**Background**

A rental firm lends small robots to assembly and packing shops, mostly for a few weeks at a time. It needs a table-mounted four-axis SCARA arm: two swinging links, and a tool that lifts and turns. Renters often program it badly, and one person carries and installs it. The controller stands apart and is not included.

**Goals**

- Reach 400 mm, vertical stroke 150 mm, payload 3 kg including the gripper.
- Work over 230° around the base, and as near as 160 mm to its axis.
- Swing 90° at full reach and payload in 0.5 s.
- Lift at 0.9 m/s.
- Turn a tool of 0.04 kg·m² through half a turn in 0.3 s.
- Press down with 100 N.
- Return to a point within ±0.02 mm horizontally.
- Hold the load when power fails.
- Take being driven against the end of arm or lift travel at 250 mm/s without damage.
- Let the firm's workshop replace motors and wearing parts with hand tools.

**Constraints**

- 4,000 a year. Price decides most sales; this is a cheap product for its class.
- At most 16 kg without cables.
- Base, with its sockets, within 160 × 240 mm. Everything, moving cables included, stays below a guard roof 700 mm above the table.
- Tables have four M8 threads on a 120 mm square; on some, the rear pair is 15 mm further back. Two 6 mm pins stand 120 mm apart, 14 mm behind the front threads.
- Grippers clamp on a 16 mm shaft, 30 mm deep. They need a 15-pole signal connection and two 6 mm air lines brought to the outer link.
- 200 V supply, 500 W of motors in total, indoors, IP20.

---

## What the swing and the wrist demand

The 90° swing sizes the shoulder. In 0.5 s it needs 4 × 1.57 / 0.5² = 25 rad/s². The payload gives 3 × 0.4² = 0.48 kg·m². An outer arm of about 6.5 kg, centred 0.31 m out, gives 0.62. With the tool, the inner arm and the rotor I count 1.3 kg·m², so 33 N·m.

The elbow, held straight meanwhile, sees about 25 × 0.45 = 11 N·m.

The wrist needs 4π / 0.3² = 140 rad/s², times 0.04 = 5.6 N·m.

The arm's weight and payload tilt the shoulder bearing with about 34 N·m.

## Where the motors and leads go

| Choice | Taken | Rejected, and why |
|---|---|---|
| Arm reduction | strain-wave, 50:1 | planetary: 3 arcmin of backlash is 0.35 mm at 400 mm |
| Elbow motor | on the elbow axis | in the base: saves 0.55 kg × 0.225² = 0.03 kg·m², 2%, for a belt through the inner arm |
| Lift and turn | one ball screw spline shaft with two driven nuts | screw beside a splined shaft: a second column and a moving carriage |
| Wrist reduction | two belts in series | one belt: an 18-tooth pinion needs 205 teeth, 196 mm across, in an arm 132 mm wide |
| Leads | conduit from base to elbow axis | through the joints: hollow reducers, and motors moved aside |

Links of 225 and 175 mm make the reach. Ranges of ±132° and ±141° cover 264° and come in to 142 mm.

## Shoulder and elbow

A 200 W motor stands upright in the pedestal. Its 0.64 N·m gives 25 N·m rated after losses, and the size 20 reducer caps the peak at 56. Size 17 peaks at 34 N·m, only 1 above the 33 needed. It does suit the elbow, with a 100 W motor: 12 N·m rated, 34 peak. At 600°/s both motors run at 5,000 rpm of 6,000.

Each reducer's crossed roller bearing is to carry the tilting moment without a second bearing; the makers' permissible moments have yet to be checked against it.

M8 screw heads form the stops, with urethane sleeves between them. The shoulder touches at 133°, the elbow at 142.4°.

## One shaft that lifts and turns

The 330 mm shaft length adds up from the tool seat 30, collars 20, nuts and the space between them 114, stroke 150 and overrun 16.

Through a 32:40 belt and 16 mm lead, 0.32 N·m gives 0.32 × 1.25 × 2π / 0.016 = 157 N, about 135 N after losses. At 1.1 m/s the motor turns at 5,160 rpm. A 10 mm lead through the same belt would need 6,750 rpm for 0.9 m/s, too fast.

This lead runs backwards under load. Payload and shaft weigh 33 N, which is 0.067 N·m at the motor; a 0.4 N·m spring-applied brake holds that. A button releases it.

Turning the tool at constant height means driving both nuts, so the lift motor also runs during a pure turn.

The cover's chimney is closed over the shaft. With the lower collar against its nut, the shaft's top is 261 mm above the arm's underside, and the chimney's ceiling is at 264.5. Outside, the chimney ends 487 mm above the table; where it passes under the conduit's bow, I estimate 60 mm between them.

## The wrist's two belts

Stages of 20:64 and 18:64 teeth give 11.4:1. The second stage alone would give only 0.96 × 3.56 = 3.4 N·m at the motor's peak. The driver's current limit sets the peak at 8 N·m, which pulls 8 / 0.0306 = 262 N in the second belt. At 20 N per mm of width, a 9 mm belt bears 180 N and fails; 15 mm bears 300 N. The first belt pulls 74 N, so 9 mm is enough.

The intermediate pulleys hang below two bearings in a sliding bridge, whose slots tension the second belt. The motor plates slide for the other two.

## Castings round the drives

The pedestal's hollow widens to 86 mm under the neck, wider than the 82 mm opening at the rear, so no one-piece steel core could be withdrawn. It is gravity-cast round a sand core.

The inner arm is 38 mm high and open below, so a plain die forms it. Crossed 4 mm ribs at 42.5° stiffen the open channel in torsion.

The outer frame carries both nuts. Its Ø48 seat and Ø65 holder bore share one axis and can be bored in one set-up.

| Pieces | Material | Process |
|---|---|---|
| Base | A356 | gravity die casting, sand core; milled, painted |
| Inner arm, outer frame, pulley bridge | A380 | die casting, machined |
| Shoulder flange, pinion shaft | steel C45 | turning |
| Elbow motor flange, nut holder | 6061-T6 | turning, milling |
| Six toothed wheels | 6061-T6 | turned from toothed bar |
| Motor plates | S235 | laser, tapped |
| Rear plate, plug bracket, stay, top panel | DC01 | laser; all but the rear plate bent |
| Pulley flanges, bearing retainer | DC01 | laser |
| Bearing spacers | 11SMnPb30 | turning |
| Stop collars | stainless 303 | turning, slit |
| Cover; nut cover | ABS V0; ABS | injection moulding |
| Two boards | FR4 | etched, populated |

At 4,000 a year dies are worth having for the large shapes. They ask for draft and even walls, with machining only at seats and holes. Flat and round pieces need no tools of their own.

Motors, reducers, ball screw spline, brake, belts, bearings, seals, conduit and connectors are bought.

## Nine leads past two joints

Motor power and signals have different sockets on the rear plate, so they can't be crossed. Seven leads and two air tubes rise through the conduit, gripped at both ends. They twist up to 219° over 722 mm, or 303° a metre; I specify robot cable rated for 360. A small board in the arm shares out the encoder lines, and its plugs face forward into the empty nose.

With both joints folded fully to the same side, the arm's nose would run into the upright conduit: the shaft's axis would be 36 mm from the conduit's, and the two need about 60. The controller therefore holds the elbow to 125° while the shoulder is more than 95° to that side. The 230° work area doesn't need that corner. By hand, the unpowered arm can still be pushed against the conduit.

## Building and repairing it

1. Build the shoulder drive on its flange, lower it into the base, then add the inner arm, outer frame and elbow motor.
2. Fit the spline nut with its shaft, then the belts from the lowest upward: roll motor, bridge, lift motor. The screw nut waits on a transfer sleeve and goes on last.
3. Tension the second roll belt with a 250 N pull on the bridge, and the other two with 85 N on their motors.
4. Fit the collars, stay, top panel and harness, then the cover.
5. Set the arm straight, fix the harness in the base, plug it in and calibrate.

Eight screws free the cover. To take it right off, the harness must be unplugged in the base and drawn out through the cover's window.

## Check against the brief

| Target | Verdict |
|---|---|
| 400 mm, 150 mm, 3 kg | met; collars leave 6.5 and 9.5 mm beyond the stroke. The lowered tip is 5.5 mm below the table's face, so the full stroke needs a plinth or work beyond the table's edge. The firm has still to be asked whether that will do; if not, the pedestal must be taller |
| 230°, in to 160 mm | met: 264°, 142 mm; the longer buffers may take no more than 17° from each end of the shoulder's range and 6° from the elbow's, which needs 135° for 160 mm |
| 90° in 0.5 s | met: 33 of 56 N·m, but at 25 N·m rated only every 0.9 s |
| Lift 0.9 m/s | met: 1.1 |
| Half turn in 0.3 s | met: 5.6 of 8 N·m, every 0.9 s at 3.3 N·m rated |
| Press 100 N | met: 135 N |
| ±0.02 mm | to be tested; at 400 mm it is 10 arcseconds at the shoulder, to be compared with the makers' figures for reducer and encoder |
| Hold on power failure | **not yet met**: the brake suffices, but the unbraked wrist must resist 0.007 N·m at its motor, or the shaft screws itself down. Friction can't be relied on for that above someone's hand: the roll motor must have a built-in spring-applied brake, which adds cost and needs height under the cover |
| Travel ends at 250 mm/s | arm met at its stops: 56 N·m / 0.07 m = 800 N, plus about 70 N to stop 0.25 J in 3.5 mm, on a screw good for 27 kN in shear. In the folded corner the nose reaches the conduit before the stops, and only the controller keeps it off: a knock there at 250 mm/s is to be tested for harm to conduit and leads, and if there is any, the conduit needs a rigid guard; lift to be tested, as its collars have no buffers: if nuts or collars suffer, buffers must go into the overrun |
| Workshop repair | met, with a nut sleeve, force gauge and recalibration; pinion and idler wheel are pressed on, so they are changed with their shaft; for the shoulder motor the arm must come off first |
| 16 kg | to be weighed; estimated at 14 kg. For one person to carry it, the unbraked arms must be tied; the model has no strap or clamp for that yet |
| Base 160 × 240 mm | met: 140 × 210 with flare and sockets |
| 700 mm height | to be checked: conduit crown about 610 with the shoulder at its limit, an estimate, and up to 650 once cover and conduit are raised for the wrist brake, which makes its motor some 40 mm longer |
| Table, tool, signal and air connections | met: M8 holes 120 and 135 mm apart, pin holes 14 mm behind the front ones, shaft seat 16 × 30 mm, 15 poles; the air lines end in M5 ports, which need fittings for the gripper's tubes |
| 200 V, 500 W | met: 200 + 3 × 100 W |
| IP20 | met: the cover's chimney is closed, and the gap round the shaft below is (33 − 16) / 2 = 8.5 mm. Open, the chimney would be a 35 mm hole with the shaft down, which admits a 12.5 mm ball, and a finger |
| Low price | not costed; to be done before release, wrist brake and longer buffers included |

The stops are not for full speed. At 600°/s the straight arm holds ½ × 1.3 × 10.5² = 72 J, and 3.5 mm of sleeve travel means 20 kN on average, with a peak that may shear the screws. The controller has to prevent that, but with badly written programs the stops must hold even if it doesn't: they need longer buffers, worked out and tested for full speed at both joints. The second roll belt, at 262 of 300 N, is another thin margin, and at that peak its slack run has almost no tension left, so the belt may jump teeth. The driver's limit must come down toward the 5.6 N·m needed, where the pull is 183 N and the slack run keeps over 30 N.

I haven't yet put the wrist brake or the longer buffers into the model that follows. With its brake, the roll motor would end 158 mm above the arm's underside, among the leads and the air fittings, which reach down to 156. Cover, stay, top panel and harness have to be laid out anew for it. Both changes hold up the release.

design.py (build123d, millimetres) builds the pieces and their assembly, and ends with product, the parts list, where each made piece names the folder of its shop programs. Its other words: bodies: what moves as one, the first standing still; joins: how the copies of a body hold; joints: a tree, each at 0 in the pose drawn; couples: gears, screws, belts and cables; cables: drawn only; order: each copy with the way it comes from, and how far; show: about six seconds of the product at work; stands: false if it is held, hung or bolted down; mounted: what a wall, door or bench holds; carries: the load of its use; yearly: how many are made in a year; spec: the ratings, loads, sizes and flows of such a product; drives: what moves each axis; tools: tool points with their payload; unit: two parts of one bought reducer or screw; tolerances: datums, sizes and fits that matter, by piece. Part 1 of 3:

FILE: design.py
"""Four-axis SCARA robot: 400 mm reach, 150 mm stroke, 3 kg payload."""
import math
from functools import cache

from build123d import *

# ---- Axes
INNER_LINK, OUTER_LINK, STROKE = 225, 175, 150
SHOULDER_RANGE, ELBOW_RANGE, ROLL_RANGE = 132, 141, 360
SHOULDER_ANGLE, ELBOW_ANGLE = -75, 110
INNER_Z, OUTER_Z, TIP_Z = 173.1, 220, 144.5  # undersides of both arms, and the raised tip, above the table
REDUCER_RATIO, LEAD = 50, 16
CENTRE, QUILL = (0, 0), (OUTER_LINK, 0)

# ---- Shop sizes
PITCH = {3: 0.5, 4: 0.7, 5: 0.8, 8: 1.25}
CLEAR = {3: 3.4, 4: 4.5, 5: 5.5, 8: 9}
DRILL_POINT = 140
STOCK, DRAFT, LEAD_IN, PILOT_PLAY, THREAD_DEEP = 0.5, 1.5, 0.5, 0.03, 10


def polar(radius, angles, about=CENTRE):
    return [(about[0] + radius * math.cos(math.radians(a)), about[1] + radius * math.sin(math.radians(a))) for a in angles]


def spaced(count, first=0):
    return [first + k * 360 / count for k in range(count)]


def both_sides(*points):
    return [(x, side * y) for x, y in points for side in (1, -1)]


def lean(height, angle=DRAFT):
    return height * math.tan(math.radians(angle))


# ---- Servo motors: 60 and 40 mm standard flanges
SERVO_200 = dict(square=60, corner=79, flange=6, length=70, encoder=26, pilot=50, pilot_high=3, circle=70, screws=spaced(4, 45), shaft=14, shaft_long=30, land=16, end_screw=5, core=30)
SERVO_100 = dict(square=40, corner=53, flange=5, length=62, encoder=24, pilot=30, pilot_high=2.5, circle=46, screws=spaced(2, 135), shaft=8, shaft_long=25, land=10, end_screw=3, core=18)
SHAFT_FLAT, SHAFT_SHOULDER, SHAFT_TAP, SET_SCREW_ANGLES = 0.5, 3, 9, (0, 90)
PLUG_OUT, PLUG_WIDE, PLUG_HIGH, PLUG_ASIDE, PLUG_BACK, CAP_INSET = 10, 11, 12, 6.5, 3, 3

SIZE_20 = dict(spline=70, spline_high=10, inner_circle=62, outer=90, outer_circle=84, length=29, hat=3, cam=49, hub=26, hub_low=-10, set_z=-4, shaft=14, end_screw=5, seal=54, hat_seal=74)
SIZE_17 = dict(spline=64, spline_high=10, inner_circle=54, outer=80, outer_circle=74, length=26.5, hat=2.5, cam=41.5, hub=20, hub_low=-5, set_z=-1.7, shaft=8, end_screw=3, seal=46, hat_seal=64)
SPLINE_SCREWS, ELBOW_GEAR_TURN, CAM_SEAT, CAM_WEB = 12, 18, 8, 3
HAT_SCREWS = [quarter + a for quarter in spaced(4) for a in (0, 30, 45, 60)]
SEAL_CORD, SEAL_DEPTH, SEAL_WIDTH = 1, 0.75, 1.5
M3_SINK, M3_SINK_DEEP, M4_SINK, M4_SINK_DEEP = 6, 3.5, 7.5, 4.2

# ---- Base
BASE_HIGH, BASE_WIDE, BASE_FRONT, BASE_REAR = 163.6, 100, 45, 135
BASE_WALL, FRONT_WALL, BASE_ROOF, BASE_STOCK, CORE_PRINT = 9, 5, 7, 1.5, 20
MOTOR_ROOM, CORE_CORNER, NECK_RELIEF_D, NECK_RELIEF_Z = 2, 25, 86, 126  # the cored wall, which holds 0.8, stands off the shoulder motor's corners
FOOT_WIDE, FOOT_HIGH, FOOT_CORNER, FOOT_BLEND, RELIEF_WIDE, RELIEF_HIGH = 140, 8, 12, 4, 90, 2
FLARE_D, FLARE_START, FLARE_END, FLARE_BLEND, BASE_EDGE = 109, 116, 151, 30, 1.5
FLOOR_CORNER, ROOF_CORNER, NECK_BORE, NECK_DEEP, STOP_BOSS_D, STOP_BOSS_DEEP, STOP_TAP_DEEP, UTILITY_DEEP = 6, 12, 84, 15, 16, 23, 14, 8
FOOT_HOLES = [(x, y) for x in (-60, 60) for y in (-30, 90, 105)]  # table face: M8 on a 120 mm square, and two more
BOLT_SEAT_D, BOLT_SEAT_Z = 18, 7  # spot faces for ISO 7089 M8 washers; round, as only a long counterbore reaches down beside the pedestal
DOWEL_D, DOWEL_HOLE, DOWEL_SLOT, DOWEL_SLOT_LONG = 6, (60, -16), (-60, -16), 8  # table face: 6 H7 pins
CONDUIT_AT, CONDUIT_HOLE = (0, 106), 32.5
BASE_UTILITY = [(x, y) for x in (-40, 40) for y in (95, 115)]
# Stops: an M8 head of class 12.9 (27 kN in shear) meets another in a urethane sleeve. The shoulder touches at 133 and is solid at 135.9 degrees, the elbow at 142.4 and 146.4
SHOULDER_STOP_R = 70
SHOULDER_STOPS = polar(SHOULDER_STOP_R, (90 - 33.5, 90 + 33.5))
REAR_SCREWS = [(x, z) for x in (-45, 45) for z in (8.5, 158.5)]
RING_HIGH = 8
RING_SPIGOT, RING_BOSS_D, RING_BOSS, RING_SEAT, RING_SINK_DEEP, RING_TAP_DEEP = 11, 76, 13, 11, 10, 8
RING_SCREWS = polar(49.5, spaced(8))

# ---- Inner arm; z = 0 is its underside
INNER_HIGH, SHOULDER_R, ELBOW_R, INNER_EDGE = 38, 49, 45, 1.5
WAIST_HALF, WAIST_BLEND = (46, 41.5), 55  # half widths of the straight flanks, at the shoulder and at the elbow
ELBOW = (INNER_LINK, 0)
SHOULDER_SEAT = BASE_HIGH + RING_SEAT + SIZE_20["length"] - INNER_Z
ELBOW_RECESS = 2
ELBOW_SEAT = OUTER_Z + ELBOW_RECESS - SIZE_17["length"] - INNER_Z
INNER_WALL, SEAT_PILOT, ELBOW_UNDER, STOP_BOSS_Z = 4.5, 4, 18, 24
BRACE_CROSSINGS, BRACE_ANGLE = (38, 126, 214), 42.5  # diagonal ribs, which take the torsion of the open channel
ELBOW_STOP_R = 51
ELBOW_STOPS = polar(ELBOW_STOP_R, (180 - 19, 180 + 19), ELBOW)
BUFFER_D, BUFFER_BORE, BUFFER_HIGH = 20, 12.6, 8  # stretched over a 13 mm head

# ---- Cover; the outer arm's origin is on the elbow axis in its underside, with x toward the shaft
PLAN = [(178, 0, 47), (78, -34, 100), (45, -34, 100), (-14, 15, 32), (-14, -15, 32), (45, 34, 100), (78, 34, 100)]  # arcs: x, y, radius
COVER_HIGH, COVER_LEAN, COVER_EDGE = 174.3, 4, 7
COVER_WALL = 2.5
SKIRT_HIGH, SKIRT_LEAN, SKIRT_INSET = 35, 2, 4.7
SLOPE_TOP_X, SLOPE, SLOPE_BLEND = 123, 50, 20
CHIMNEY_D, CHIMNEY_NECK, CHIMNEY_HIGH, CHIMNEY_LEAN, CHIMNEY_EDGE = 43, 184, 267, 2.4, 4  # closed over the shaft, whose top rises to 261 when the lower collar meets its nut
COVER_SCREWS = both_sides((140, 45), (-29, 32))
FLUTE_D, FLUTE_FLOOR, FLUTE_LEAN, FLUTE_EDGE = 13, 37, 2.5, 3
PANEL_SCREWS = both_sides((4, 29), (100, 26.5))
WINDOW_D, WINDOW_FRONT, WINDOW_HALF = 50, 99, 22  # the round end passes a conduit fitting's hexagon at any angle
NUT_COVER_R, NUT_COVER_RIM, NUT_COVER_CONE, NUT_COVER_DEEP, NUT_COVER_HUB, NUT_COVER_FLAT = 41, 9, 19, 33, 44, 31
POINTER_WIDE, POINTER_LONG, POINTER_PROUD = 6, 11, 0.5
TAIL_DEEP, TAIL = 7, [(-8, 0, 36), (-58, 20, 7), (-58, -20, 7)]
BLISTER, BLISTER_DEEP, BLISTER_KNEE, BLISTER_SLOPE = [(-16, 0, 22), (-43, 9, 7), (-43, -9, 7)], 15, 36, 20  # the swelling between the cone and the tail
NUT_COVER_WALL, NUT_COVER_FLOOR, NUT_COVER_BORE, NUT_COVER_SCREWS = 2, 2.5, 33, [(0, 37.5), (0, -37.5), (-58, 0)]

# ---- Belt drives, 3GT (3 mm pitch, round teeth)
# A 3GT belt bears 20 N a mm of width. At the roll's peak of 8 N m the second belt pulls 262 N of 300, on 7 teeth of the pinion, and the first 74 N of 180.
BELT_PITCH, PITCH_LINE, BELT_BACK = 3, 0.38, 1.3
GROOVE_DEEP, GROOVE_R, TOOTH_EDGE = 1.14, 0.88, 0.25
LIFT_TEETH, FIRST_TEETH, SECOND_TEETH = (32, 40), (20, 64), (18, 64)
LIFT_BELT, FIRST_BELT, SECOND_BELT = 312, 243, 276
NARROW_BELT, WIDE_BELT = 9, 15
NARROW_FACE, WIDE_FACE, FIRST_Z, LIFT_Z = 11, 16.5, 6.5, 38
FLANGE_THICK, FLANGE_RISE, STAKE_HEAD, TOOTH_LEAD = 1, 2.3, 0.4, 0.7
SECOND_Z = FIRST_Z + NARROW_FACE + FLANGE_THICK
LIFT_STEP, ROLL_STEP, SPLINE_STEP, PULLEY_NOSE = 24, 14, 48, 11


def tip_radius(teeth):
    return teeth * BELT_PITCH / math.tau - PITCH_LINE


def belt_centres(length, teeth):
    free = length - BELT_PITCH * sum(teeth) / 2
    step = BELT_PITCH * (teeth[1] - teeth[0]) / math.pi
    return (free + math.sqrt(free ** 2 - 2 * step ** 2)) / 4


LIFT_WAY, SECOND_WAY, FIRST_WAY = 162.5, 189.5, 194.5
LIFT_MOTOR, = polar(belt_centres(LIFT_BELT, LIFT_TEETH), [LIFT_WAY], QUILL)
IDLER, = polar(belt_centres(SECOND_BELT, SECOND_TEETH), [SECOND_WAY], QUILL)
ROLL_MOTOR, = polar(belt_centres(FIRST_BELT, FIRST_TEETH), [FIRST_WAY], IDLER)

# ---- Outer arm frame and what it carries
FRAME_INSET, FRAME_FLOOR, FRAME_WALL, FRAME_RIM, POST_D, RIB, TIE = 3, 4, 4.5, 27, 9, 4, 6
UTILITY_BOSS, TAIL_BOSS, RIM_END, NOSE_WALL = 14, 5.5, 172, 4
BRIDGE_DECK, LOW_DECK, HIGH_DECK, COVER_DECK = 20, 28, 52, SKIRT_HIGH - COVER_WALL
ELBOW_BOSS_D, ELBOW_BOSS, ELBOW_BORE = 68, 9, 43
MOTOR_FLANGE_HIGH, MOTOR_FLANGE_SPIGOT, MOTOR_TAP_DEEP, ELBOW_MOTOR_TURN = 10, 3, 6.5, 90
MOTOR_FLANGE_SCREWS = polar(29.5, spaced(4, ELBOW_GEAR_TURN + 15))
PLATE_THICK, SLOT_TRAVEL, LIFT_MOTOR_TURN, KEY_HOLE = 4, 5, -90, 7
ROLL_POSTS = [(40, 0), (61, 5), (40, -51), (62, -51)]
LIFT_POSTS = [(49, 17), (47, 48), (122, 24), (108, 46)]
BRIDGE_POSTS = [(83, -49), (125, -42), (107, 25)]
STAY_POSTS = both_sides((2, 43), (14, 43))
HOLDER_ANGLES = (35, 100, 260, 325)
HOLDER_SCREWS = polar(36, HOLDER_ANGLES)
HOLDER_PILOT, HOLDER_R, HOLDER_HIGH, HOLDER_SPIGOT, HOLDER_EAR, HOLDER_EAR_HIGH, SPLINE_SEAT = 65, 35, 7, 3, 3.8, 4, 6
HOLDER_PLAN = [arc for at in HOLDER_SCREWS for arc in ((*CENTRE, HOLDER_R), (*at, HOLDER_EAR))]
SCALLOP_D, SCALLOP_DEEP, SCALLOP_AT = 52, 2, polar(24, [LIFT_WAY])  # the holder's spigot is cut back over both runs of the lift belt
ROLL_PLATE = [(30, -56.5), (71, -56.5), (71, 10.5), (56, 10.5), (51, 6), (30, 6)]
LIFT_PLATE = [(40, 10), (70, 10), (79, 0), (88, 0), (103, 10), (131, 14), (131, 31), (115, 50.5), (94, 54), (38, 54)]
ARM_UTILITY = both_sides((97, 48), (117, 48), (213, 10))  # accessory face: M4 on 20 x 96, and a pair 20 apart
UNDER_RELIEF, UNDER_LAND, SPINE_WIDE, PAD_WIDE = 0.5, 3, 22, 10  # the underside is cast hollow between its edge, a spine and the accessory pads
BRAKE_D, BRAKE_HIGH, BRAKE_EAR, BRAKE_SPACER, BRAKE_HUB, BRAKE_HUB_HIGH = 37, 18, 3, 16, 14, 7
BRAKE_SCREWS = polar(26, spaced(3, LIFT_WAY))
JOURNAL_D, BEARING_D, BEARING_WIDE, BEARING_GAP, BEARING_LIP, INNER_RING_D = 10, 22, 6, 18, 2, 13.8
SPACER_MATCH = 0.02  # plus or minus, on the length of both spacers, so that the end screw doesn't load the balls
PINION_SEAT, PRESS = 8, 0.025
BRIDGE_THICK, BRIDGE_EAR, BRIDGE_DRUM, BRIDGE_HUB, BELT_ROOM_R, BELT_ROOM_HIGH = 5, 6, 33, 28, 11.5, 16.5
BELT_FLAT, BELT_DROP = 12.5, 3  # drum and hub are cut back beside the lift belt, from this far below its lower flange
BEARING_SEAT = BELT_ROOM_HIGH + BEARING_LIP
BRIDGE_HIGH = BEARING_SEAT + 2 * BEARING_WIDE + BEARING_GAP
RETAINER_THICK, RETAINER_SCREWS = 1.5, polar(15, spaced(2, LIFT_WAY))
RETAINER_BORE, SLEEVE_D, END_WASHER = 19, 12.6, 3  # the washer stands clear of the journal's end and clamps the inner rings

# ---- Ball screw spline 16 x 16; the tool seat is 16 h7 x 30
SHAFT_D, SHAFT_BORE, SHAFT_LONG, TOOL_SEAT = 16, 11, 330, 30
TRACK_ANGLES, TRACK_R, TRACK_OFFSET = spaced(3, 60), 1.2, 8.5
COLLAR_D, COLLAR_HIGH, COLLAR_EDGE, COLLAR_SLIT, COLLAR_SCREW_X, COLLAR_SCREW_SEAT = 30, 10, 0.3, 1.5, 11.7, 4
COLLAR_TAPS = both_sides((0, 11.5))
NUT_D, NUT_END, RACE_D, NUT_FLANGE_D, NUT_FLANGE = 36, 32, 48, 64, 6
NUT_SCREWS = polar(28, spaced(6, 30))
SPLINE_NUT_Z, SCREW_NUT_Z = (-29, 21), (47, 85)
NUT_PULLEY_SCREWS, NUT_PULLEY_WEB, NUT_PULLEY_BORE, NUT_PULLEY_POCKET = polar(12.5, spaced(4, 45)), 4.5, 18, 44

# ---- Sheet work, boards and fittings
SHEET, BEND_R, CLINCH_HOLE, STUD_D = 2.5, 2.5, 5.4, 4
PANEL_HALF, TAB_X, TAB_LOW, TAB_WINDOW = 35, 110, 77, (141, 44, 20)  # the panel's front is bent down ahead of the motors, and carries the arm board; height, width and depth of its cable window
PANEL_PLAN = [(-25, 10), (-10, 28.5), (6, PANEL_HALF)]
PANEL_Z = COVER_HIGH - COVER_WALL - SHEET
STAY_X, STAY_FOOT_END, STAY_TOP_END, STAY_TIES = 24, -3, 44, both_sides((37, 15))
STAY_HALF, STAY_TOP_HALF, STAY_SHOULDER, STAY_ARCH, STAY_ARCH_HALF = 49, 38, 112, 48, 35
STAY_WINDOW, WINDOW_CORNER, STAY_EARTH = (143, 58, 28), 6, (-28, 104)  # height, width and depth of the cable window; earth stud
EDGING_WALL, EDGING_LAP = 0.8, 1
LAMP_AT, USER_AT, BUTTON_AT = (52, 0), (66, 0), (86, 0)
AIR_PORTS, AIR_TUBE, PORT_THREAD, UNION_THREAD, AIR_DEEP = both_sides((52, 14.5)), 6, 10, 14, 16
LAMP_THREAD, BUTTON_THREAD, SOCKET_THREAD, FITTING_THREAD = 8, 16, 25, 32
SOCKET_FLAT, FITTING_THREAD_LONG, LUG_THICK, LUG_LONG, LOCK_WASHER = 1, 13, 0.8, 15, 0.5
DSUB_E = dict(cut=20, screws=25, flange=31, shell=16.5, rows=(5, 5, 5), pitch=2.3)  # D-sub shell size E, 15 poles
DSUB_B = dict(cut=42, screws=47, flange=53, shell=38.5, rows=(13, 12), pitch=2.77)  # D-sub shell size B, 25 poles
DSUB_CUT_WIDE, DSUB_DEEP, SOCKET_DEEP = 11, 12.5, 12
REAR_PLATE = (BASE_WIDE - 1, 159, 83.5)  # width, height, height of its middle
POWER_AT, SIGNAL_AT, REAR_USER_AT, REAR_EARTH, REAR_AIR = (-20, 31), (29, 43), (10, 32), (-33, 55), [(-26, 139), (26, 139)]  # x, z
BRACKET_SHEET, BRACKET_Z, BRACKET_X, BRACKET_DEEP, BRACKET_HIGH, BRACKET_SCREWS = 1.5, 62, (-21, 39), 60, 19, [(-11, 12), (29, 12)]
COUPLERS = {"power": ((18, -35), 30, 10), "user": ((-11, -35), 10, 14), "supply": ((-10.5, -51), 10.5, 6)}  # place on the plug bracket, width and depth
COUPLER_Z, COUPLER_EAR = (-12, 16), 2
BOARD_THICK, BOARD_LONG, BOARD_WIDE, BOARD_CORNER, STANDOFF_LONG, STANDOFF_D = 1.6, 64, 44, 2, 8, 4.2
BOARD_HOLES = [(x, y) for x in (-28, 28) for y in (-18, 18)]
BASE_BOARD_AT, ARM_BOARD_AT = (0, 104), (0, 101)
CELL_PEG_D, CELL_PEGS = 2.6, [(-23.2, 6), (23.2, -6)]  # AA cell holder
MATED_HIGH = {"ZH": 5.6, "PH": 8, "EH": 8.1, "PHD": 8.8, "XH": 9.8}  # upright JST headers with their plugs in, by series
BASE_PLUGS = {"controller": ("PHD", (-14, -15)), "shoulder": ("PH", (13, -15)), "arm": ("PHD", (-14, 15))}
ARM_PLUGS = {"elbow": ("ZH", (-16, 16)), "base": ("PHD", (-8, 6)), "roll": ("PH", (-21, -5)), "lift": ("XH", (-12, -15)),
             "supply": ("EH", (16, 15)), "button": ("PH", (22, 5)), "lamp": ("ZH", (25, -5)), "brake": ("XH", (17, -15))}
CONDUIT_D, CONDUIT_BOW_Z, FITTING_AF, FITTING_HIGH, FITTING_BORE = 30, 433, 42, 22, 25
CONDUIT_PITCH, CONDUIT_ROOT, CONDUIT_WALL, RIB_CREST, RIB_FLANK = 6.5, 25, 0.6, 1.3, 1.5
CLAWS, CLAW_LONG, CLAW_THICK, CLAW_ROOM, CLAW_CATCH = 8, 9.5, 1, 1.2, 0.7  # the fitting's spring claws drop in behind the conduit's first rib
GRIP_SEAT, GRIP_FLANGE, GRIP_LONG, GRIP_SQUEEZE, GRIP_SLIT = 6, 2, 10, 0.6, 0.3
LEADS = {"user": 4.5, "air 1": AIR_TUBE, "signal": 5, "elbow": 5, "earth": 2.5, "lift": 5, "roll": 5, "air 2": AIR_TUBE, "supply": 4}  # diameters
LANES = dict(zip(LEADS, [*polar(8.5, spaced(8)), CENTRE]))  # their places in the grips


# ---- Features that many pieces share

def rod(d, z0, z1, at=(CENTRE,), mode=Mode.ADD):
    with Locations(*[(x, y, (z0 + z1) / 2) for x, y in at]):
        Cylinder(d / 2, abs(z1 - z0), mode=mode)


def bore(d, z0, z1, at=(CENTRE,)):
    rod(d, z0, z1, at, Mode.SUBTRACT)


def drafted(d, tip, root, at=(CENTRE,), angle=DRAFT, mode=Mode.ADD):
    """A cast boss or cored hole, d across at its tip and wider toward its root."""
    radii = (d / 2 + lean(abs(tip - root), angle), d / 2)
    with Locations(*[(x, y, (tip + root) / 2) for x, y in at]):
        Cone(*(radii if tip > root else radii[::-1]), abs(tip - root), mode=mode)


def turned(points, at=(CENTRE,), mode=Mode.ADD, on=Plane.XY):
    """Revolves a half section (radius, height) about each point."""
    with BuildPart() as blank:
        with BuildSketch(Plane.XZ):
            with BuildLine():
                Polyline(*points, close=True)
            make_face()
        revolve(axis=Axis.Z)
    with Locations(*[on * Pos(x, y) for x, y in at]):
        add(blank.part, mode=mode)


def tap_drill(size):
    return round(size - PITCH[size] + 0.001, 1)


def drill_depth(size, deep):
    return deep + 3 * PITCH[size]


def tapped(size, deep, at, on):
    """Blind threads that go into the plane, with the tap drill's run-out and point."""
    core, end = tap_drill(size) / 2, drill_depth(size, deep)
    turned([(0, 0), (size / 2, 0), (size / 2, -deep), (core, -deep), (core, -end), (0, -end - lean(core, 90 - DRILL_POINT / 2))], at, Mode.SUBTRACT, on)


def from_above(z):
    return Plane.XY.offset(z)


def from_below(z):
    return Plane((0, 0, z), x_dir=(1, 0, 0), z_dir=(0, 0, -1))


def flipped(points):
    return [(x, -y) for x, y in points]


def moved(points, by):
    return [(x + by[0], y + by[1]) for x, y in points]


def mouth(d, z, way, at=(CENTRE,), size=LEAD_IN):
    """The lead-in of a bore that opens upward (way 1) or downward (-1) at z."""
    turned([(0, z), (d / 2 + size, z), (d / 2, z - way * size), (0, z - way * size)], at, Mode.SUBTRACT)


def hull(arcs, inset=0, z=0):
    """The outline that wraps circles (x, y, radius), given anticlockwise."""
    normals = []
    for (x0, y0, r0), (x1, y1, r1) in zip(arcs, arcs[1:] + arcs[:1]):
        normals.append(math.degrees(math.atan2(y1 - y0, x1 - x0) - math.acos((r0 - r1) / math.hypot(x1 - x0, y1 - y0))))
    spans = [polar(r - inset, (a, a + (b - a) % 360 / 2, b), (x, y)) for (x, y, r), a, b in zip(arcs, normals[-1:] + normals, normals)]
    with BuildSketch(Plane.XY.offset(z)) as outline:
        with BuildLine():
            for span, after in zip(spans, spans[1:] + spans[:1]):
                ThreePointArc(*span)
                Line(span[2], after[0])
        make_face()
    return outline.sketch


def at_height(edges, z):
    return edges.filter_by(lambda e: abs(e.bounding_box().min.Z - z) < 0.01 and abs(e.bounding_box().max.Z - z) < 0.01)


# ---- Base

def base_core():
    """The sand core: the hollow, which swells round the motor's front corners and under the neck, and its prints in the rear opening, the neck and the conduit hole."""
    half, top, rear = BASE_WIDE / 2 - BASE_WALL, BASE_HIGH + BASE_STOCK, BASE_REAR + BASE_STOCK
    floor, roof = RELIEF_HIGH + BASE_WALL, BASE_HIGH - BASE_ROOF
    front, relief, neck = (0, half + FRONT_WALL - BASE_FRONT, half), NECK_RELIEF_D / 2, BASE_HIGH - NECK_DEEP
    left, right = [(*at, CORE_CORNER) for at in polar(SERVO_200["corner"] / 2 + MOTOR_ROOM - CORE_CORNER, SERVO_200["screws"][2:])]
    with BuildPart() as core:
        extrude(hull([front, right, front, (0, rear + half, half), front, left], z=floor), roof - floor)
        fillet(at_height(core.edges(), floor), FLOOR_CORNER)
        fillet(at_height(core.edges(), roof), ROOF_CORNER)
        split(bisect_by=Plane.XZ.offset(-rear), keep=Keep.TOP)
        turned([(0, NECK_RELIEF_Z), (half - 2, NECK_RELIEF_Z), (relief, neck - 5), (relief, neck + 1), (0, neck + 1)])
        bore(FLARE_D, neck, top)
        bore(STOP_BOSS_D, BASE_HIGH - STOP_BOSS_DEEP, top, SHOULDER_STOPS)
        drafted(NECK_BORE - 2 * BASE_STOCK - 2 * lean(CORE_PRINT + NECK_DEEP), top + CORE_PRINT, neck - 1)
        drafted(CONDUIT_HOLE - 2 * BASE_STOCK - 2 * lean(CORE_PRINT + BASE_ROOF), top + CORE_PRINT, roof - 1, [CONDUIT_AT])
    return core.part


def base_body():
    """The casting before it is cored: the right half, with its flare blended in, and its mirror image."""
    half, top, rear = BASE_WIDE / 2, BASE_HIGH + BASE_STOCK, BASE_REAR + BASE_STOCK
    middle, wing, flare = half - BASE_FRONT, FOOT_WIDE, FLARE_D / 2
    with BuildPart() as body:
        with BuildSketch(Plane.XZ.offset(-middle)) as section:
            Polygon((0, RELIEF_HIGH), (wing, RELIEF_HIGH), (wing, FOOT_HIGH - lean(wing - FOOT_WIDE / 2)), (half, FOOT_HIGH + lean(FOOT_WIDE / 2 - half)), (half, top), (0, top), align=None)
            fillet(section.vertices().filter_by(lambda v: abs(v.X - half) < 0.01).sort_by(Axis.Y)[0], FOOT_BLEND)
        extrude(amount=rear - middle, dir=(0, 1, 0))
        revolve(section.sketch, Axis((0, middle, 0), (0, 0, -1)), 90)
        with BuildSketch(Plane.XZ.offset(BASE_FRONT + 1)):
            Polygon((RELIEF_WIDE / 2 - 1, RELIEF_HIGH), (RELIEF_WIDE / 2 + 1, -BASE_STOCK), (wing, -BASE_STOCK), (wing, RELIEF_HIGH), align=None)
        extrude(amount=-(BASE_FRONT + 1 + rear))
        with BuildSketch(Plane.XY.offset(-2 * BASE_STOCK)) as foot:
            Polygon((0, -BASE_FRONT - STOCK), (FOOT_WIDE / 2, lean(FOOT_WIDE / 2, 1) - BASE_FRONT - STOCK), (FOOT_WIDE / 2, rear), (0, rear), align=None)
            fillet(foot.vertices().group_by(Axis.X)[-1], FOOT_CORNER)
        extrude(amount=2 * top, mode=Mode.INTERSECT)
        with BuildSketch(Plane.YZ):
            with BuildLine():
                Spline((BASE_FRONT - 1, FLARE_START), (half, FLARE_END - 13), (flare, FLARE_END), tangents=((0.1, 1), (0, 1)))
                Polyline((flare, FLARE_END), (flare, top), (0, top), (0, FLARE_START), (BASE_FRONT - 1, FLARE_START))
            make_face()
        revolve(axis=Axis((0, 0, 0), (0, 0, -1)), revolution_arc=180)
        fillet(body.edges(Select.NEW).filter_by(lambda e: e.center().X > 1 and e.bounding_box().size.Z > 1), FLARE_BLEND)
        mirror(about=Plane.YZ)
        chamfer(at_height(body.edges(), top).filter_by(lambda e: e.center().Y < rear - 1), BASE_EDGE + BASE_STOCK)
    return body.part


REAR_FACE = Plane((0, BASE_REAR, 0), x_dir=(-1, 0, 0), z_dir=(0, 1, 0))


def make_base():
    with BuildPart() as base:
        add(base_body())
        add(base_core(), mode=Mode.SUBTRACT)
        for face in (from_above(BASE_HIGH), from_below(0), REAR_FACE):
            split(bisect_by=face, keep=Keep.BOTTOM)
        bore(NECK_BORE, BASE_HIGH - NECK_DEEP - 0.5, BASE_HIGH)
        mouth(NECK_BORE, BASE_HIGH, 1)
        bore(CONDUIT_HOLE, BASE_HIGH - NECK_DEEP, BASE_HIGH, [CONDUIT_AT])
        tapped(4, THREAD_DEEP, RING_SCREWS, from_above(BASE_HIGH))
        tapped(4, UTILITY_DEEP, BASE_UTILITY, from_above(BASE_HIGH))
        tapped(8, STOP_TAP_DEEP, SHOULDER_STOPS, from_above(BASE_HIGH))
        tapped(4, THREAD_DEEP, REAR_SCREWS, REAR_FACE)
        bore(CLEAR[8], 0, FOOT_HIGH + 2, FOOT_HOLES)
        bore(BOLT_SEAT_D, BOLT_SEAT_Z, FOOT_HIGH + FOOT_BLEND, FOOT_HOLES)
        bore(DOWEL_D, 0, FOOT_HIGH + 2, [DOWEL_HOLE])
        with BuildSketch():
            with Locations(DOWEL_SLOT):
                SlotOverall(DOWEL_SLOT_LONG, DOWEL_D)
        extrude(amount=FOOT_HIGH + 2, mode=Mode.SUBTRACT)
    return base.part


def ring_section():
    """The shoulder flange's half section; z = 0 lies on the base."""
    spigot, rim, boss, seat, hole, c = (NECK_BORE - PILOT_PLAY) / 2, FLARE_D / 2, RING_BOSS_D / 2, SIZE_20["spline"] / 2, SERVO_200["pilot"] / 2, LEAD_IN
    lower = [(spigot - c, -RING_SPIGOT), (spigot, c - RING_SPIGOT), (spigot, 0), (rim - c, 0), (rim, c)]
    upper = [(rim, RING_HIGH - c), (rim - c, RING_HIGH), (boss, RING_HIGH), (boss, RING_BOSS - c), (boss - c, RING_BOSS)]
    recess = [(seat + c, RING_BOSS), (seat, RING_BOSS - c), (seat, RING_SEAT), (hole, RING_SEAT)]
    gland = [(hole, SEAL_DEPTH - RING_SPIGOT), (hole + SEAL_WIDTH, SEAL_DEPTH - RING_SPIGOT), (hole + SEAL_WIDTH, -RING_SPIGOT)]
    return lower, upper, recess, gland


def motor_holes(servo):
    return polar(servo["circle"] / 2, servo["screws"])


def spline_holes(size, turn=0):
    return polar(size["inner_circle"] / 2, spaced(SPLINE_SCREWS, turn))


def hat_holes(size, about=CENTRE):
    return polar(size["outer_circle"] / 2, HAT_SCREWS, about)


def make_shoulder_flange():
    with BuildPart() as flange:
        turned(sum(ring_section(), []))
        bore(CLEAR[4], 0, RING_HIGH, RING_SCREWS)
        bore(M4_SINK, RING_HIGH - M4_SINK_DEEP, RING_HIGH, RING_SCREWS)
        bore(CLEAR[3], -RING_SPIGOT, RING_SEAT, spline_holes(SIZE_20))
        bore(M3_SINK, -RING_SPIGOT, RING_SINK_DEEP - RING_SPIGOT, spline_holes(SIZE_20))
        tapped(4, RING_TAP_DEEP, motor_holes(SERVO_200), from_below(-RING_SPIGOT))
    return flange.part


# ---- Inner arm

def waist(inset=0):
    near, far = (half - inset for half in WAIST_HALF)
    Polygon((0, -near), (INNER_LINK, -far), (INNER_LINK, far), (0, near), align=None)


def inner_arm_plan():
    """Both round ends, and the narrower straight flanks that blend into them."""
    with BuildSketch() as plan:
        waist()
        Circle(SHOULDER_R)
        with Locations(ELBOW):
            Circle(ELBOW_R)
        fillet(plan.vertices().filter_by(lambda v: 0 < v.X < INNER_LINK), WAIST_BLEND)
    return plan.sketch


@cache
def inner_arm_casting():
    roof, big, small = INNER_HIGH - INNER_WALL, SIZE_20["outer"] / 2, SIZE_17["outer"] / 2
    with BuildPart() as casting:
        extrude(inner_arm_plan(), INNER_HIGH, taper=DRAFT)
        fillet(at_height(casting.edges(), INNER_HIGH), INNER_EDGE)
        with BuildSketch() as pockets:
            waist(INNER_WALL)
            Circle(SHOULDER_R - 0.8, mode=Mode.SUBTRACT)
            with Locations(ELBOW):
                Circle(ELBOW_R - 1.2, mode=Mode.SUBTRACT)
            with Locations((SHOULDER_STOP_R, 0)):
                Rectangle(RIB, 2 * lean(SHOULDER_STOP_R - BRACE_CROSSINGS[0], BRACE_ANGLE), mode=Mode.SUBTRACT)
            with Locations(*[Location((x, 0), side * BRACE_ANGLE) for x in BRACE_CROSSINGS for side in (1, -1)]):
                Rectangle(3 * SHOULDER_R, RIB, mode=Mode.SUBTRACT)
            fillet(pockets.vertices(), 1.7)
        extrude(amount=roof, taper=1, mode=Mode.SUBTRACT)
        fillet(at_height(casting.edges(), roof), 1)
        drafted(STOP_BOSS_D, 0, roof + 1, [(SHOULDER_STOP_R, 0)], 1)
        drafted(tap_drill(8) - 2, roof, 0, [(SHOULDER_STOP_R, 0)], 1, Mode.SUBTRACT)
        drafted(STOP_BOSS_D, STOP_BOSS_Z, roof + 1, ELBOW_STOPS)
        drafted(tap_drill(8) - 2, STOP_BOSS_Z + 1.5, INNER_HIGH, ELBOW_STOPS, 3, Mode.SUBTRACT)
        step, seat = SHOULDER_SEAT - SEAT_PILOT, SHOULDER_SEAT - STOCK
        turned([(0, 0), (big + 0.9, 0), (big + 0.3, step - 1), (big - 0.4, step), (big - 0.6, seat), (big - 10, seat), (big - 13, roof), (0, roof)], mode=Mode.SUBTRACT)
        step, seat, dish = ELBOW_SEAT + SEAT_PILOT, ELBOW_SEAT + STOCK, ELBOW_SEAT - STOCK
        turned([(0, INNER_HIGH), (small + 0.9, INNER_HIGH), (small + 0.4, step + 1), (small - 0.4, step), (small - 0.6, seat), (small - 9, seat), (small - 11, dish), (0, dish)], [ELBOW], Mode.SUBTRACT)
        turned([(0, 0), (small + 1.5, 0), (small + 1, ELBOW_UNDER - 0.8), (small + 0.2, ELBOW_UNDER), (0, ELBOW_UNDER)], [ELBOW], Mode.SUBTRACT)
    return casting.part


def make_inner_arm():
    with BuildPart() as arm:
        add(inner_arm_casting())
        bore(SIZE_20["outer"], 0, SHOULDER_SEAT)
        bore(CLEAR[3], SHOULDER_SEAT, INNER_HIGH, hat_holes(SIZE_20))
        bore(M3_SINK, INNER_HIGH - M3_SINK_DEEP, INNER_HIGH, hat_holes(SIZE_20))
        bore(SIZE_17["outer"], ELBOW_SEAT, INNER_HIGH, [ELBOW])
        bore(CLEAR[3], ELBOW_UNDER, ELBOW_SEAT, hat_holes(SIZE_17, ELBOW))
        bore(8, STOP_BOSS_Z, INNER_HIGH, ELBOW_STOPS)
        tapped(8, STOP_TAP_DEEP, [(SHOULDER_STOP_R, 0)], from_below(0))
    return arm.part


# ---- Covers

def cover_body(inset):
    """The cover's outside, or the room at that distance inside it."""
    top, step = COVER_HIGH - inset, SKIRT_HIGH - inset
    crease = SLOPE_TOP_X - lean(inset, SLOPE / 2)
    with BuildPart() as body:
        extrude(hull(PLAN, SKIRT_INSET + inset - lean(inset, COVER_LEAN), step), COVER_HIGH - SKIRT_HIGH + 5, taper=COVER_LEAN)
        with BuildSketch(Plane.XZ) as side:
            Polygon((-60, 0), (crease + lean(top, 90 - SLOPE), 0), (crease, top), (-60, top), align=None)
            fillet(side.vertices().group_by(Axis.Y)[-1].sort_by(Axis.X)[-1], SLOPE_BLEND - inset)
        extrude(amount=100, both=True, mode=Mode.INTERSECT)
        flanks = body.edges().filter_by(lambda e: e.bounding_box().min.Z > step + 1 and abs(e.tangent_at().Y) < 0.999)
        back = at_height(body.edges(), top).filter_by(lambda e: e.center().X < 0 and e not in flanks)
        fillet(flanks + back, COVER_EDGE - inset)
        drafted(CHIMNEY_D - 2 * inset, CHIMNEY_NECK, SKIRT_HIGH + 10, [QUILL], CHIMNEY_LEAN)
        fillet(body.edges().filter_by(lambda e: math.dist(tuple(e.center())[:2], QUILL) < 30 and e.geom_type == GeomType.ELLIPSE), 3 + inset)
        drafted(CHIMNEY_D - 2 * inset - 2 * lean(CHIMNEY_HIGH - inset - CHIMNEY_NECK, 1), CHIMNEY_HIGH - inset, CHIMNEY_NECK, [QUILL], 1)
        fillet(at_height(body.edges(), CHIMNEY_HIGH - inset), CHIMNEY_EDGE - inset)
        drafted(FLUTE_D + 2 * inset, step, COVER_HIGH + 1, COVER_SCREWS, FLUTE_LEAN, Mode.SUBTRACT)
        if not inset:
            fillet(body.edges(Select.NEW).filter_by(lambda e: e.bounding_box().max.Z > step + 1), FLUTE_EDGE)
            extrude(hull(PLAN, SKIRT_INSET + FLUTE_EDGE / 4, step), FLUTE_FLOOR - step, taper=COVER_LEAN)
        extrude(hull(PLAN, inset), step, taper=SKIRT_LEAN)
        if not inset:
            fillet(at_height(body.edges(), step).sort_by_distance((300, 0, step))[0], 1.5)
    return body.part


def cover_window():
    with BuildSketch(Plane.XY.offset(COVER_HIGH)) as window:
        Circle(WINDOW_D / 2)
        Rectangle(WINDOW_FRONT, 2 * WINDOW_HALF, align=(Align.MIN, Align.CENTER))
        fillet(window.vertices().filter_by(lambda v: abs(v.Y) > 1), 5)
    return window.sketch


@cache
def make_cover():
    with BuildPart() as cover:
        add(cover_body(0))
        add(cover_body(COVER_WALL), mode=Mode.SUBTRACT)
        extrude(cover_window(), -COVER_WALL - 0.1, mode=Mode.SUBTRACT)
        drafted(CLEAR[4], COVER_DECK, FLUTE_FLOOR, COVER_SCREWS, mode=Mode.SUBTRACT)
        drafted(CLEAR[4], COVER_HIGH - COVER_WALL - 0.1, COVER_HIGH, PANEL_SCREWS, mode=Mode.SUBTRACT)
    return cover.part


def blister(inset):
    """Level as far as its knee, and from there sloping up toward the tail."""
    knee, deep = BLISTER_KNEE - lean(inset, BLISTER_SLOPE / 2), BLISTER_DEEP - inset
    with BuildPart() as swelling:
        extrude(hull(BLISTER, inset), -BLISTER_DEEP - 1, taper=3)
        turned([(0, 0), (knee + lean(deep, 90 - BLISTER_SLOPE), 0), (knee, -deep), (0, -deep)], mode=Mode.INTERSECT)
    return swelling.part


def nut_cover_body(inset):
    rim, hub, slant = NUT_COVER_R - inset, NUT_COVER_HUB / 2 - inset, inset / 2
    with BuildPart() as body:
        turned([(0, 0), (rim, 0), (rim - lean(NUT_COVER_RIM, 3), slant - NUT_COVER_RIM), (hub, slant - NUT_COVER_CONE), (hub - lean(NUT_COVER_DEEP - NUT_COVER_CONE), inset - NUT_COVER_DEEP), (0, inset - NUT_COVER_DEEP)])
        split(bisect_by=Plane((NUT_COVER_FLAT - inset, 0, 0), z_dir=(1, 0, -lean(1, 3))), keep=Keep.BOTTOM)
        extrude(hull(TAIL, inset), inset - TAIL_DEEP, taper=3)
        add(blister(inset))
        drafted(9 + 2 * inset, 2 * inset - NUT_COVER_FLOOR, -NUT_COVER_DEEP, NUT_COVER_SCREWS, mode=Mode.SUBTRACT)
    return body.part


@cache
def make_nut_cover():
    with BuildPart() as cover:
        add(nut_cover_body(0))
        add(nut_cover_body(NUT_COVER_WALL), mode=Mode.SUBTRACT)
        with BuildSketch(Plane.YZ.offset(NUT_COVER_FLAT - 1)):
            Polygon((-POINTER_WIDE / 2, 0), (0, -POINTER_LONG), (POINTER_WIDE / 2, 0), align=None)
        extrude(amount=1 + POINTER_PROUD)
        split(bisect_by=Plane((NUT_COVER_FLAT + POINTER_PROUD - 0.1, 0, 0), z_dir=(1, 0, -lean(1, 3))), keep=Keep.BOTTOM)
        bore(NUT_COVER_BORE, -NUT_COVER_DEEP, NUT_COVER_WALL - NUT_COVER_DEEP)
        bore(CLEAR[3], -NUT_COVER_FLOOR, 0, NUT_COVER_SCREWS)
    return cover.part


# ---- Outer arm frame

def web(a, b, top, thick=RIB):
    """A drafted rib from the frame's floor, between two points."""
    way = math.degrees(math.atan2(b[1] - a[1], b[0] - a[0]))
    with BuildSketch(Plane.XY.offset(FRAME_FLOOR - 1)) as foot:
        with Locations(Location(((a[0] + b[0]) / 2, (a[1] + b[1]) / 2), way)):
            Rectangle(math.dist(a, b), thick + 2 * lean(top - FRAME_FLOOR, 1))
    extrude(foot.sketch, top - FRAME_FLOOR + 1, taper=1)


FRAME_DECKS = {BRIDGE_DECK: BRIDGE_POSTS, LOW_DECK: ROLL_POSTS + STAY_POSTS, COVER_DECK: COVER_SCREWS, HIGH_DECK: LIFT_POSTS + moved(HOLDER_SCREWS, QUILL)}
RIM_TIES = [(ROLL_POSTS[2:] + LIFT_POSTS[1:2], FRAME_RIM - 2, TIE), (BRIDGE_POSTS[:2], BRIDGE_DECK - 2, TIE), (STAY_POSTS[:2] + moved(HOLDER_SCREWS[1:3], QUILL), FRAME_RIM - 2, POST_D - 1)]  # posts, top, width


def nose_wall():
    """The wall round the front of both nuts, which is bored as the holder's pilot; the belts leave through its open rear."""
    high = HIGH_DECK + STOCK - FRAME_FLOOR + 1
    with BuildSketch(Plane.XY.offset(FRAME_FLOOR - 1)) as foot:
        with BuildLine() as middle:
            CenterArc(QUILL, HOLDER_PILOT / 2 - STOCK + NOSE_WALL / 2, -HOLDER_ANGLES[1], 2 * HOLDER_ANGLES[1])
        SlotArc(middle.edge(), NOSE_WALL + 2 * lean(high, 1))
    extrude(foot.sketch, high, dir=(0, 0, 1), taper=1)


def underside_relief():
    with BuildSketch(Plane.XY.offset(-STOCK)) as relief:
        add(hull(PLAN, FRAME_INSET + UNDER_LAND))
        Circle(ELBOW_BOSS_D / 2 + UNDER_LAND, mode=Mode.SUBTRACT)
        Rectangle(OUTER_LINK, SPINE_WIDE, align=(Align.MIN, Align.CENTER), mode=Mode.SUBTRACT)
        with Locations(QUILL):
            add(hull([(*CENTRE, NUT_COVER_R), *TAIL[1:]], -1), mode=Mode.SUBTRACT)
        split(bisect_by=Plane.YZ.offset(OUTER_LINK - NUT_COVER_R / 3), keep=Keep.BOTTOM)
        fillet(relief.vertices().group_by(Axis.X)[-1] + relief.vertices().filter_by(lambda v: abs(abs(v.Y) - SPINE_WIDE / 2) < 0.01), UNDER_LAND)
        for near, far in zip(ARM_UTILITY[:2], ARM_UTILITY[2:4]):
            add(hull([(*near, PAD_WIDE / 2), (*far, PAD_WIDE / 2)]), mode=Mode.SUBTRACT)
    return relief.sketch


@cache
def frame_casting():
    with BuildPart() as casting:
        extrude(hull(PLAN, FRAME_INSET, -STOCK), FRAME_RIM + STOCK, taper=SKIRT_LEAN)
        extrude(hull(PLAN, FRAME_INSET + FRAME_WALL + 0.5, FRAME_RIM), FRAME_FLOOR - FRAME_RIM, taper=DRAFT, mode=Mode.SUBTRACT)
        fillet(at_height(casting.edges(), FRAME_FLOOR), 1.5)
        with BuildSketch(Plane.XZ):
            Polygon((RIM_END + lean(FRAME_RIM, 3), FRAME_FLOOR), (2 * RIM_END, FRAME_FLOOR), (2 * RIM_END, FRAME_RIM + 1), (RIM_END, FRAME_RIM + 1), align=None)
        extrude(amount=100, both=True, mode=Mode.SUBTRACT)
        extrude(underside_relief(), STOCK + UNDER_RELIEF, dir=(0, 0, 1), mode=Mode.SUBTRACT)
        nose_wall()
        drafted(ELBOW_BOSS_D + 1, ELBOW_BOSS + STOCK, FRAME_FLOOR - 1, angle=3)
        drafted(HOLDER_PILOT, SPLINE_SEAT + STOCK, FRAME_FLOOR - 1, [QUILL], 3)
        for deck, posts in FRAME_DECKS.items():
            drafted(POST_D - 0.5, deck + STOCK, FRAME_FLOOR - 1, posts, 1)
        drafted(POST_D - 1, UTILITY_BOSS, FRAME_FLOOR - 1, ARM_UTILITY + moved(NUT_COVER_SCREWS[:2], QUILL))
        drafted(POST_D, TAIL_BOSS, FRAME_FLOOR - 1, moved(NUT_COVER_SCREWS[2:], QUILL), 3)
        drafted(STOP_BOSS_D - 1, STOP_TAP_DEEP, FRAME_FLOOR - 1, [(ELBOW_STOP_R, 0)])
        for post in (*ROLL_POSTS[:2], LIFT_POSTS[0]):
            web(post, (ELBOW_STOP_R, 0), STOP_TAP_DEEP - 1, TIE)
        web(LIFT_POSTS[2], BRIDGE_POSTS[2], BRIDGE_DECK - 2)
        web(LIFT_POSTS[3], BRIDGE_POSTS[2], BRIDGE_DECK - 2)
        web(ARM_UTILITY[3], BRIDGE_POSTS[1], UTILITY_BOSS - 2, TIE)
        for a, b in zip(STAY_POSTS[:2], STAY_POSTS[2:]):
            web(a, b, LOW_DECK - 2, TIE)
        rim = hull(PLAN, FRAME_INSET + FRAME_WALL - 1.5).wire()
        for posts, top, wide in RIM_TIES:
            for post in posts:
                web(post, tuple(rim.closest_points((*post, 0))[0])[:2], top, wide)
        for boss in ARM_UTILITY[:3:2]:
            web(boss, LIFT_POSTS[3], UTILITY_BOSS - 2, TIE)
        web((ELBOW_BOSS_D / 2 - 2, ROLL_POSTS[0][1]), ROLL_POSTS[0], ELBOW_BOSS - 1, TIE)
        drafted(ELBOW_BORE - 4 * STOCK, -STOCK, ELBOW_BOSS + STOCK, angle=3, mode=Mode.SUBTRACT)
        drafted(RACE_D - 4 * STOCK, -STOCK, SPLINE_SEAT + STOCK, [QUILL], 3, Mode.SUBTRACT)
        drafted(tap_drill(8) - 2, -STOCK, STOP_TAP_DEEP, [(ELBOW_STOP_R, 0)], 3, Mode.SUBTRACT)
        drafted(3, UTILITY_BOSS, -STOCK, moved(HOLDER_SCREWS[1:3], QUILL), mode=Mode.SUBTRACT)
    return casting.part


def make_outer_arm():
    with BuildPart() as frame:
        add(frame_casting())
        for face in (from_below(0), from_above(HIGH_DECK)):
            split(bisect_by=face, keep=Keep.BOTTOM)
        for deck, posts in FRAME_DECKS.items():
            bore(POST_D, deck, deck + 1, posts)
            tapped(4, THREAD_DEEP, posts, from_above(deck))
        bore(ELBOW_BOSS_D + 1.5, ELBOW_BOSS, ELBOW_BOSS + 1)
        bore(SIZE_17["spline"], 0, ELBOW_RECESS)
        mouth(SIZE_17["spline"], 0, -1)
        bore(ELBOW_BORE, 0, ELBOW_BOSS)
        bore(ELBOW_BORE + 2 * SEAL_WIDTH, ELBOW_BOSS - SEAL_DEPTH, ELBOW_BOSS)
        bore(CLEAR[3], 0, ELBOW_BOSS, spline_holes(SIZE_17, ELBOW_GEAR_TURN))
        bore(M3_SINK, ELBOW_BOSS - M3_SINK_DEEP, ELBOW_BOSS, spline_holes(SIZE_17, ELBOW_GEAR_TURN))
        bore(4, 0, ELBOW_BOSS, MOTOR_FLANGE_SCREWS)
        bore(HOLDER_PILOT, SPLINE_SEAT, HIGH_DECK, [QUILL])
        mouth(HOLDER_PILOT, HIGH_DECK, 1, [QUILL])
        bore(RACE_D, 0, SPLINE_SEAT, [QUILL])
        mouth(RACE_D, SPLINE_SEAT, 1, [QUILL])
        bore(4, 0, SPLINE_SEAT, moved(NUT_SCREWS, QUILL))
        bore(8, 0, STOP_TAP_DEEP, [(ELBOW_STOP_R, 0)])
        tapped(4, UTILITY_DEEP, ARM_UTILITY, from_below(0))
        tapped(3, UTILITY_DEEP, moved(NUT_COVER_SCREWS[:2], QUILL), from_below(0))
        bore(3, 0, TAIL_BOSS, moved(NUT_COVER_SCREWS[2:], QUILL))
    return frame.part


def motor_flange_section():
    """z = 0 lies on the frame's boss."""
    spigot, rim, hole, c = (ELBOW_BORE - PILOT_PLAY) / 2, ELBOW_BOSS_D / 2, SERVO_100["pilot"] / 2, LEAD_IN
    outside = [(spigot - c, -MOTOR_FLANGE_SPIGOT), (spigot, c - MOTOR_FLANGE_SPIGOT), (spigot, 0), (rim - c, 0), (rim, c), (rim, MOTOR_FLANGE_HIGH)]
    gland = [(hole + SEAL_WIDTH, MOTOR_FLANGE_HIGH), (hole + SEAL_WIDTH, MOTOR_FLANGE_HIGH - SEAL_DEPTH), (hole, MOTOR_FLANGE_HIGH - SEAL_DEPTH)]
    return outside, [*gland, (hole, -MOTOR_FLANGE_SPIGOT)]


def make_motor_flange():
    with BuildPart() as flange:
        turned(sum(motor_flange_section(), []))
        bore(CLEAR[4], 0, MOTOR_FLANGE_HIGH, MOTOR_FLANGE_SCREWS)
        tapped(4, MOTOR_TAP_DEEP, motor_holes(SERVO_100), from_above(MOTOR_FLANGE_HIGH))
    return flange.part

def make_nut_holder():
    spigot, c = (HOLDER_PILOT - PILOT_PLAY) / 2, LEAD_IN
    with BuildPart() as holder:
        extrude(hull(HOLDER_PLAN), HOLDER_EAR_HIGH)
        rod(NUT_FLANGE_D, HOLDER_EAR_HIGH, HOLDER_HIGH)
        turned([(0, 0), (spigot, 0), (spigot, c - HOLDER_SPIGOT), (spigot - c, -HOLDER_SPIGOT), (0, -HOLDER_SPIGOT)])
        bore(RACE_D, -HOLDER_SPIGOT, HOLDER_HIGH)
        mouth(RACE_D, HOLDER_HIGH, 1)
        bore(SCALLOP_D, -HOLDER_SPIGOT, SCALLOP_DEEP - HOLDER_SPIGOT, SCALLOP_AT)
        bore(CLEAR[4], 0, HOLDER_EAR_HIGH, HOLDER_SCREWS)
        bore(4, -HOLDER_SPIGOT, HOLDER_HIGH, NUT_SCREWS)
    return holder.part


# ---- Shaft

def ball_track():
    """One turn of the helical groove."""
    with BuildPart() as groove:
        with BuildLine() as path:
            Helix(LEAD, LEAD, TRACK_OFFSET)
        with BuildSketch(Plane.XZ):
            with Locations((TRACK_OFFSET, 0)):
                Circle(TRACK_R + 0.4)
        sweep(path=path.line, is_frenet=True)
    return groove.part


def make_shaft():
    start = TOOL_SEAT + COLLAR_HIGH
    with BuildPart() as shaft:
        turned([(SHAFT_BORE / 2, 0), (SHAFT_D / 2 - LEAD_IN, 0), (SHAFT_D / 2, LEAD_IN), (SHAFT_D / 2, SHAFT_LONG - LEAD_IN), (SHAFT_D / 2 - LEAD_IN, SHAFT_LONG), (SHAFT_BORE / 2, SHAFT_LONG)])
        with Locations(*[Location((0, 0, start + 2 + k * LEAD), 20) for k in range(math.ceil((SHAFT_LONG - start) / LEAD))]):
            add(ball_track(), mode=Mode.SUBTRACT)
        bore(2 * TRACK_R, start, SHAFT_LONG, polar(TRACK_OFFSET, TRACK_ANGLES))
        with Locations((SHAFT_D / 2, 0, 15)):
            Box(2, SHAFT_D, 10, mode=Mode.SUBTRACT)
        turned([(0, 0), (1.5, 0), (0, -1.5)], mode=Mode.SUBTRACT, on=Plane((0, -SHAFT_D / 2, 15), z_dir=(0, -1, 0)))
    return shaft.part


COLLAR_CLAMP = Plane((COLLAR_SCREW_X, -COLLAR_SCREW_SEAT, COLLAR_HIGH / 2), x_dir=(1, 0, 0), z_dir=(0, -1, 0))


def ring_outline(bore_d, outer_d, z0, z1, c=LEAD_IN):
    """A plain ring's half section with broken edges."""
    r0, r1 = bore_d / 2, outer_d / 2
    return [(r0 + c, z0), (r1 - c, z0), (r1, z0 + c), (r1, z1 - c), (r1 - c, z1), (r0 + c, z1), (r0, z1 - c), (r0, z0 + c)]


def make_collar():
    with BuildPart() as collar:
        turned(ring_outline(SHAFT_D, COLLAR_D, 0, COLLAR_HIGH, COLLAR_EDGE))
        with Locations((COLLAR_D / 2, 0, 0)):
            Box(COLLAR_D - 2, COLLAR_SLIT, 3 * COLLAR_HIGH, mode=Mode.SUBTRACT)
        with Locations(COLLAR_CLAMP):
            bore(M3_SINK, 0, COLLAR_D / 2)
            bore(CLEAR[3], -COLLAR_SCREW_SEAT, 0)
            bore(3, -COLLAR_D, -COLLAR_SCREW_SEAT)
        bore(3, 0, COLLAR_HIGH, COLLAR_TAPS)
    return collar.part


def hexagon(across_flats, z0, z1):
    with BuildSketch(Plane.XY.offset(z0)) as outline:
        RegularPolygon(across_flats / 2, 6, major_radius=False)
    extrude(outline.sketch, z1 - z0)


def make_fitting():
    corner, socket, barb = FITTING_AF / math.sqrt(3), CONDUIT_D / 2 + 0.25, CONDUIT_D / 2 - CLAW_CATCH
    back, pocket = socket + CLAW_THICK, socket + CLAW_THICK + CLAW_ROOM
    tip = GRIP_SEAT + GRIP_FLANGE + RIB_CREST + RIB_FLANK * 2 * CLAW_CATCH / (CONDUIT_D - CONDUIT_ROOT)
    with BuildPart() as fitting:
        hexagon(FITTING_AF, 7, FITTING_HIGH)
        turned([(0, 7), (corner - 2, 7), (corner + 0.5, 9), (corner + 0.5, 15), (CONDUIT_D / 2 + 2.5, FITTING_HIGH), (0, FITTING_HIGH)], mode=Mode.INTERSECT)
        rod(FITTING_AF - 0.5, 0, 7)
        rod(FITTING_THREAD, -FITTING_THREAD_LONG, 0)
        bore(FITTING_BORE, -FITTING_THREAD_LONG, FITTING_HIGH)
        bore(2 * socket, GRIP_SEAT, FITTING_HIGH)
        turned([(socket, tip - 1), (pocket, tip - 1), (pocket, tip + CLAW_LONG), (back, tip + CLAW_LONG), (back, tip), (socket, tip)], mode=Mode.SUBTRACT)
        turned([(back, tip), (barb, tip), (barb, tip + 1), (back, tip + 3)])
        with BuildSketch(Plane.XY.offset(tip)):
            with PolarLocations(0, CLAWS):
                Rectangle(back + CLAW_ROOM / 2, 6, align=(Align.MIN, Align.CENTER))
        extrude(amount=CLAW_LONG, mode=Mode.SUBTRACT)
    return fitting.part


def make_conduit(fitting_z):
    """A straight end of the corrugated conduit, from the crest of a rib in its fitting up to where the bow begins."""
    crest, root = CONDUIT_D / 2, CONDUIT_ROOT / 2
    ribs = math.ceil((CONDUIT_BOW_Z - fitting_z - GRIP_SEAT - GRIP_FLANGE) / CONDUIT_PITCH)
    shift = lean(CONDUIT_WALL, math.degrees(math.atan2(crest - root, RIB_FLANK)) / 2)
    rib = ((crest, 0, shift), (crest, RIB_CREST, -shift), (root, RIB_CREST + RIB_FLANK, -shift), (root, CONDUIT_PITCH - RIB_FLANK, shift))
    outside = [(r, k * CONDUIT_PITCH + up) for k in range(ribs) for r, up, _ in rib]
    inside = [(r - CONDUIT_WALL, k * CONDUIT_PITCH + up + along) for k in range(ribs) for r, up, along in rib]
    with BuildPart() as conduit:
        turned([*outside, *inside[::-1]])
    return conduit.part


def make_cable_grip():
    """It is slit from the rim to every hole, and closed round the finished leads. The fitting's bore squeezes it onto them, and the conduit's end holds its flange down."""
    with BuildPart() as grip:
        rod(CONDUIT_D, 0, GRIP_FLANGE)
        rod(FITTING_BORE + GRIP_SQUEEZE, -GRIP_LONG, 0)
        chamfer(grip.edges().sort_by(Axis.Z)[0], 1)
        for name, d in LEADS.items():
            bore(d, -GRIP_LONG, GRIP_FLANGE, [LANES[name]])
        with BuildSketch(Plane.XY.offset(GRIP_FLANGE)):
            for x, y in LANES.values():
                outward = (x, y) if (x, y) != CENTRE else LANES["earth"]
                with Locations(Location((x, y), math.degrees(math.atan2(outward[1], outward[0])))):
                    Rectangle(CONDUIT_D, GRIP_SLIT, align=(Align.MIN, Align.CENTER))
        extrude(amount=-GRIP_FLANGE - GRIP_LONG, mode=Mode.SUBTRACT)
    return grip.part


def make_edge_grommet(window):
    wide, deep = window[1:]
    with BuildPart() as grommet:
        for lap, z0, z1, mode in ((EDGING_LAP, -EDGING_WALL, 0, Mode.ADD), (0, 0, SHEET, Mode.ADD), (EDGING_LAP, SHEET, SHEET + EDGING_WALL, Mode.ADD), (-EDGING_WALL, -SHEET, 2 * SHEET, Mode.SUBTRACT)):
            with BuildSketch(Plane.XY.offset(z0)):
                RectangleRounded(wide + 2 * lap, deep + 2 * lap, WINDOW_CORNER + lap)
            extrude(amount=z1 - z0, mode=mode)
    return grommet.part


def make_locknut(thread, across_flats, high):
    with BuildPart() as nut:
        hexagon(across_flats, 0, high)
        bore(thread, 0, high)
    return nut.part


def make_buffer():
    with BuildPart() as buffer:
        turned(ring_outline(BUFFER_BORE, BUFFER_D, 0, BUFFER_HIGH))
    return buffer.part


def make_ring(bore_d, outer_d, high):
    with BuildPart() as ring:
        rod(outer_d, 0, high)
        bore(bore_d, 0, high)
    return ring.part


SPLINE_RACE_Z, SCREW_RACE_Z = (-9, SPLINE_SEAT + NUT_FLANGE), (HIGH_DECK, HIGH_DECK + 21)
SCREW_SEAT = HIGH_DECK + HOLDER_HIGH


def ball_rows(span, play, mode):
    for z in (span[0] + 4, span[1] - 4):
        with Locations((0, 0, z)):
            Torus(NUT_D / 2 + 0.5, 2 + play, mode=mode)
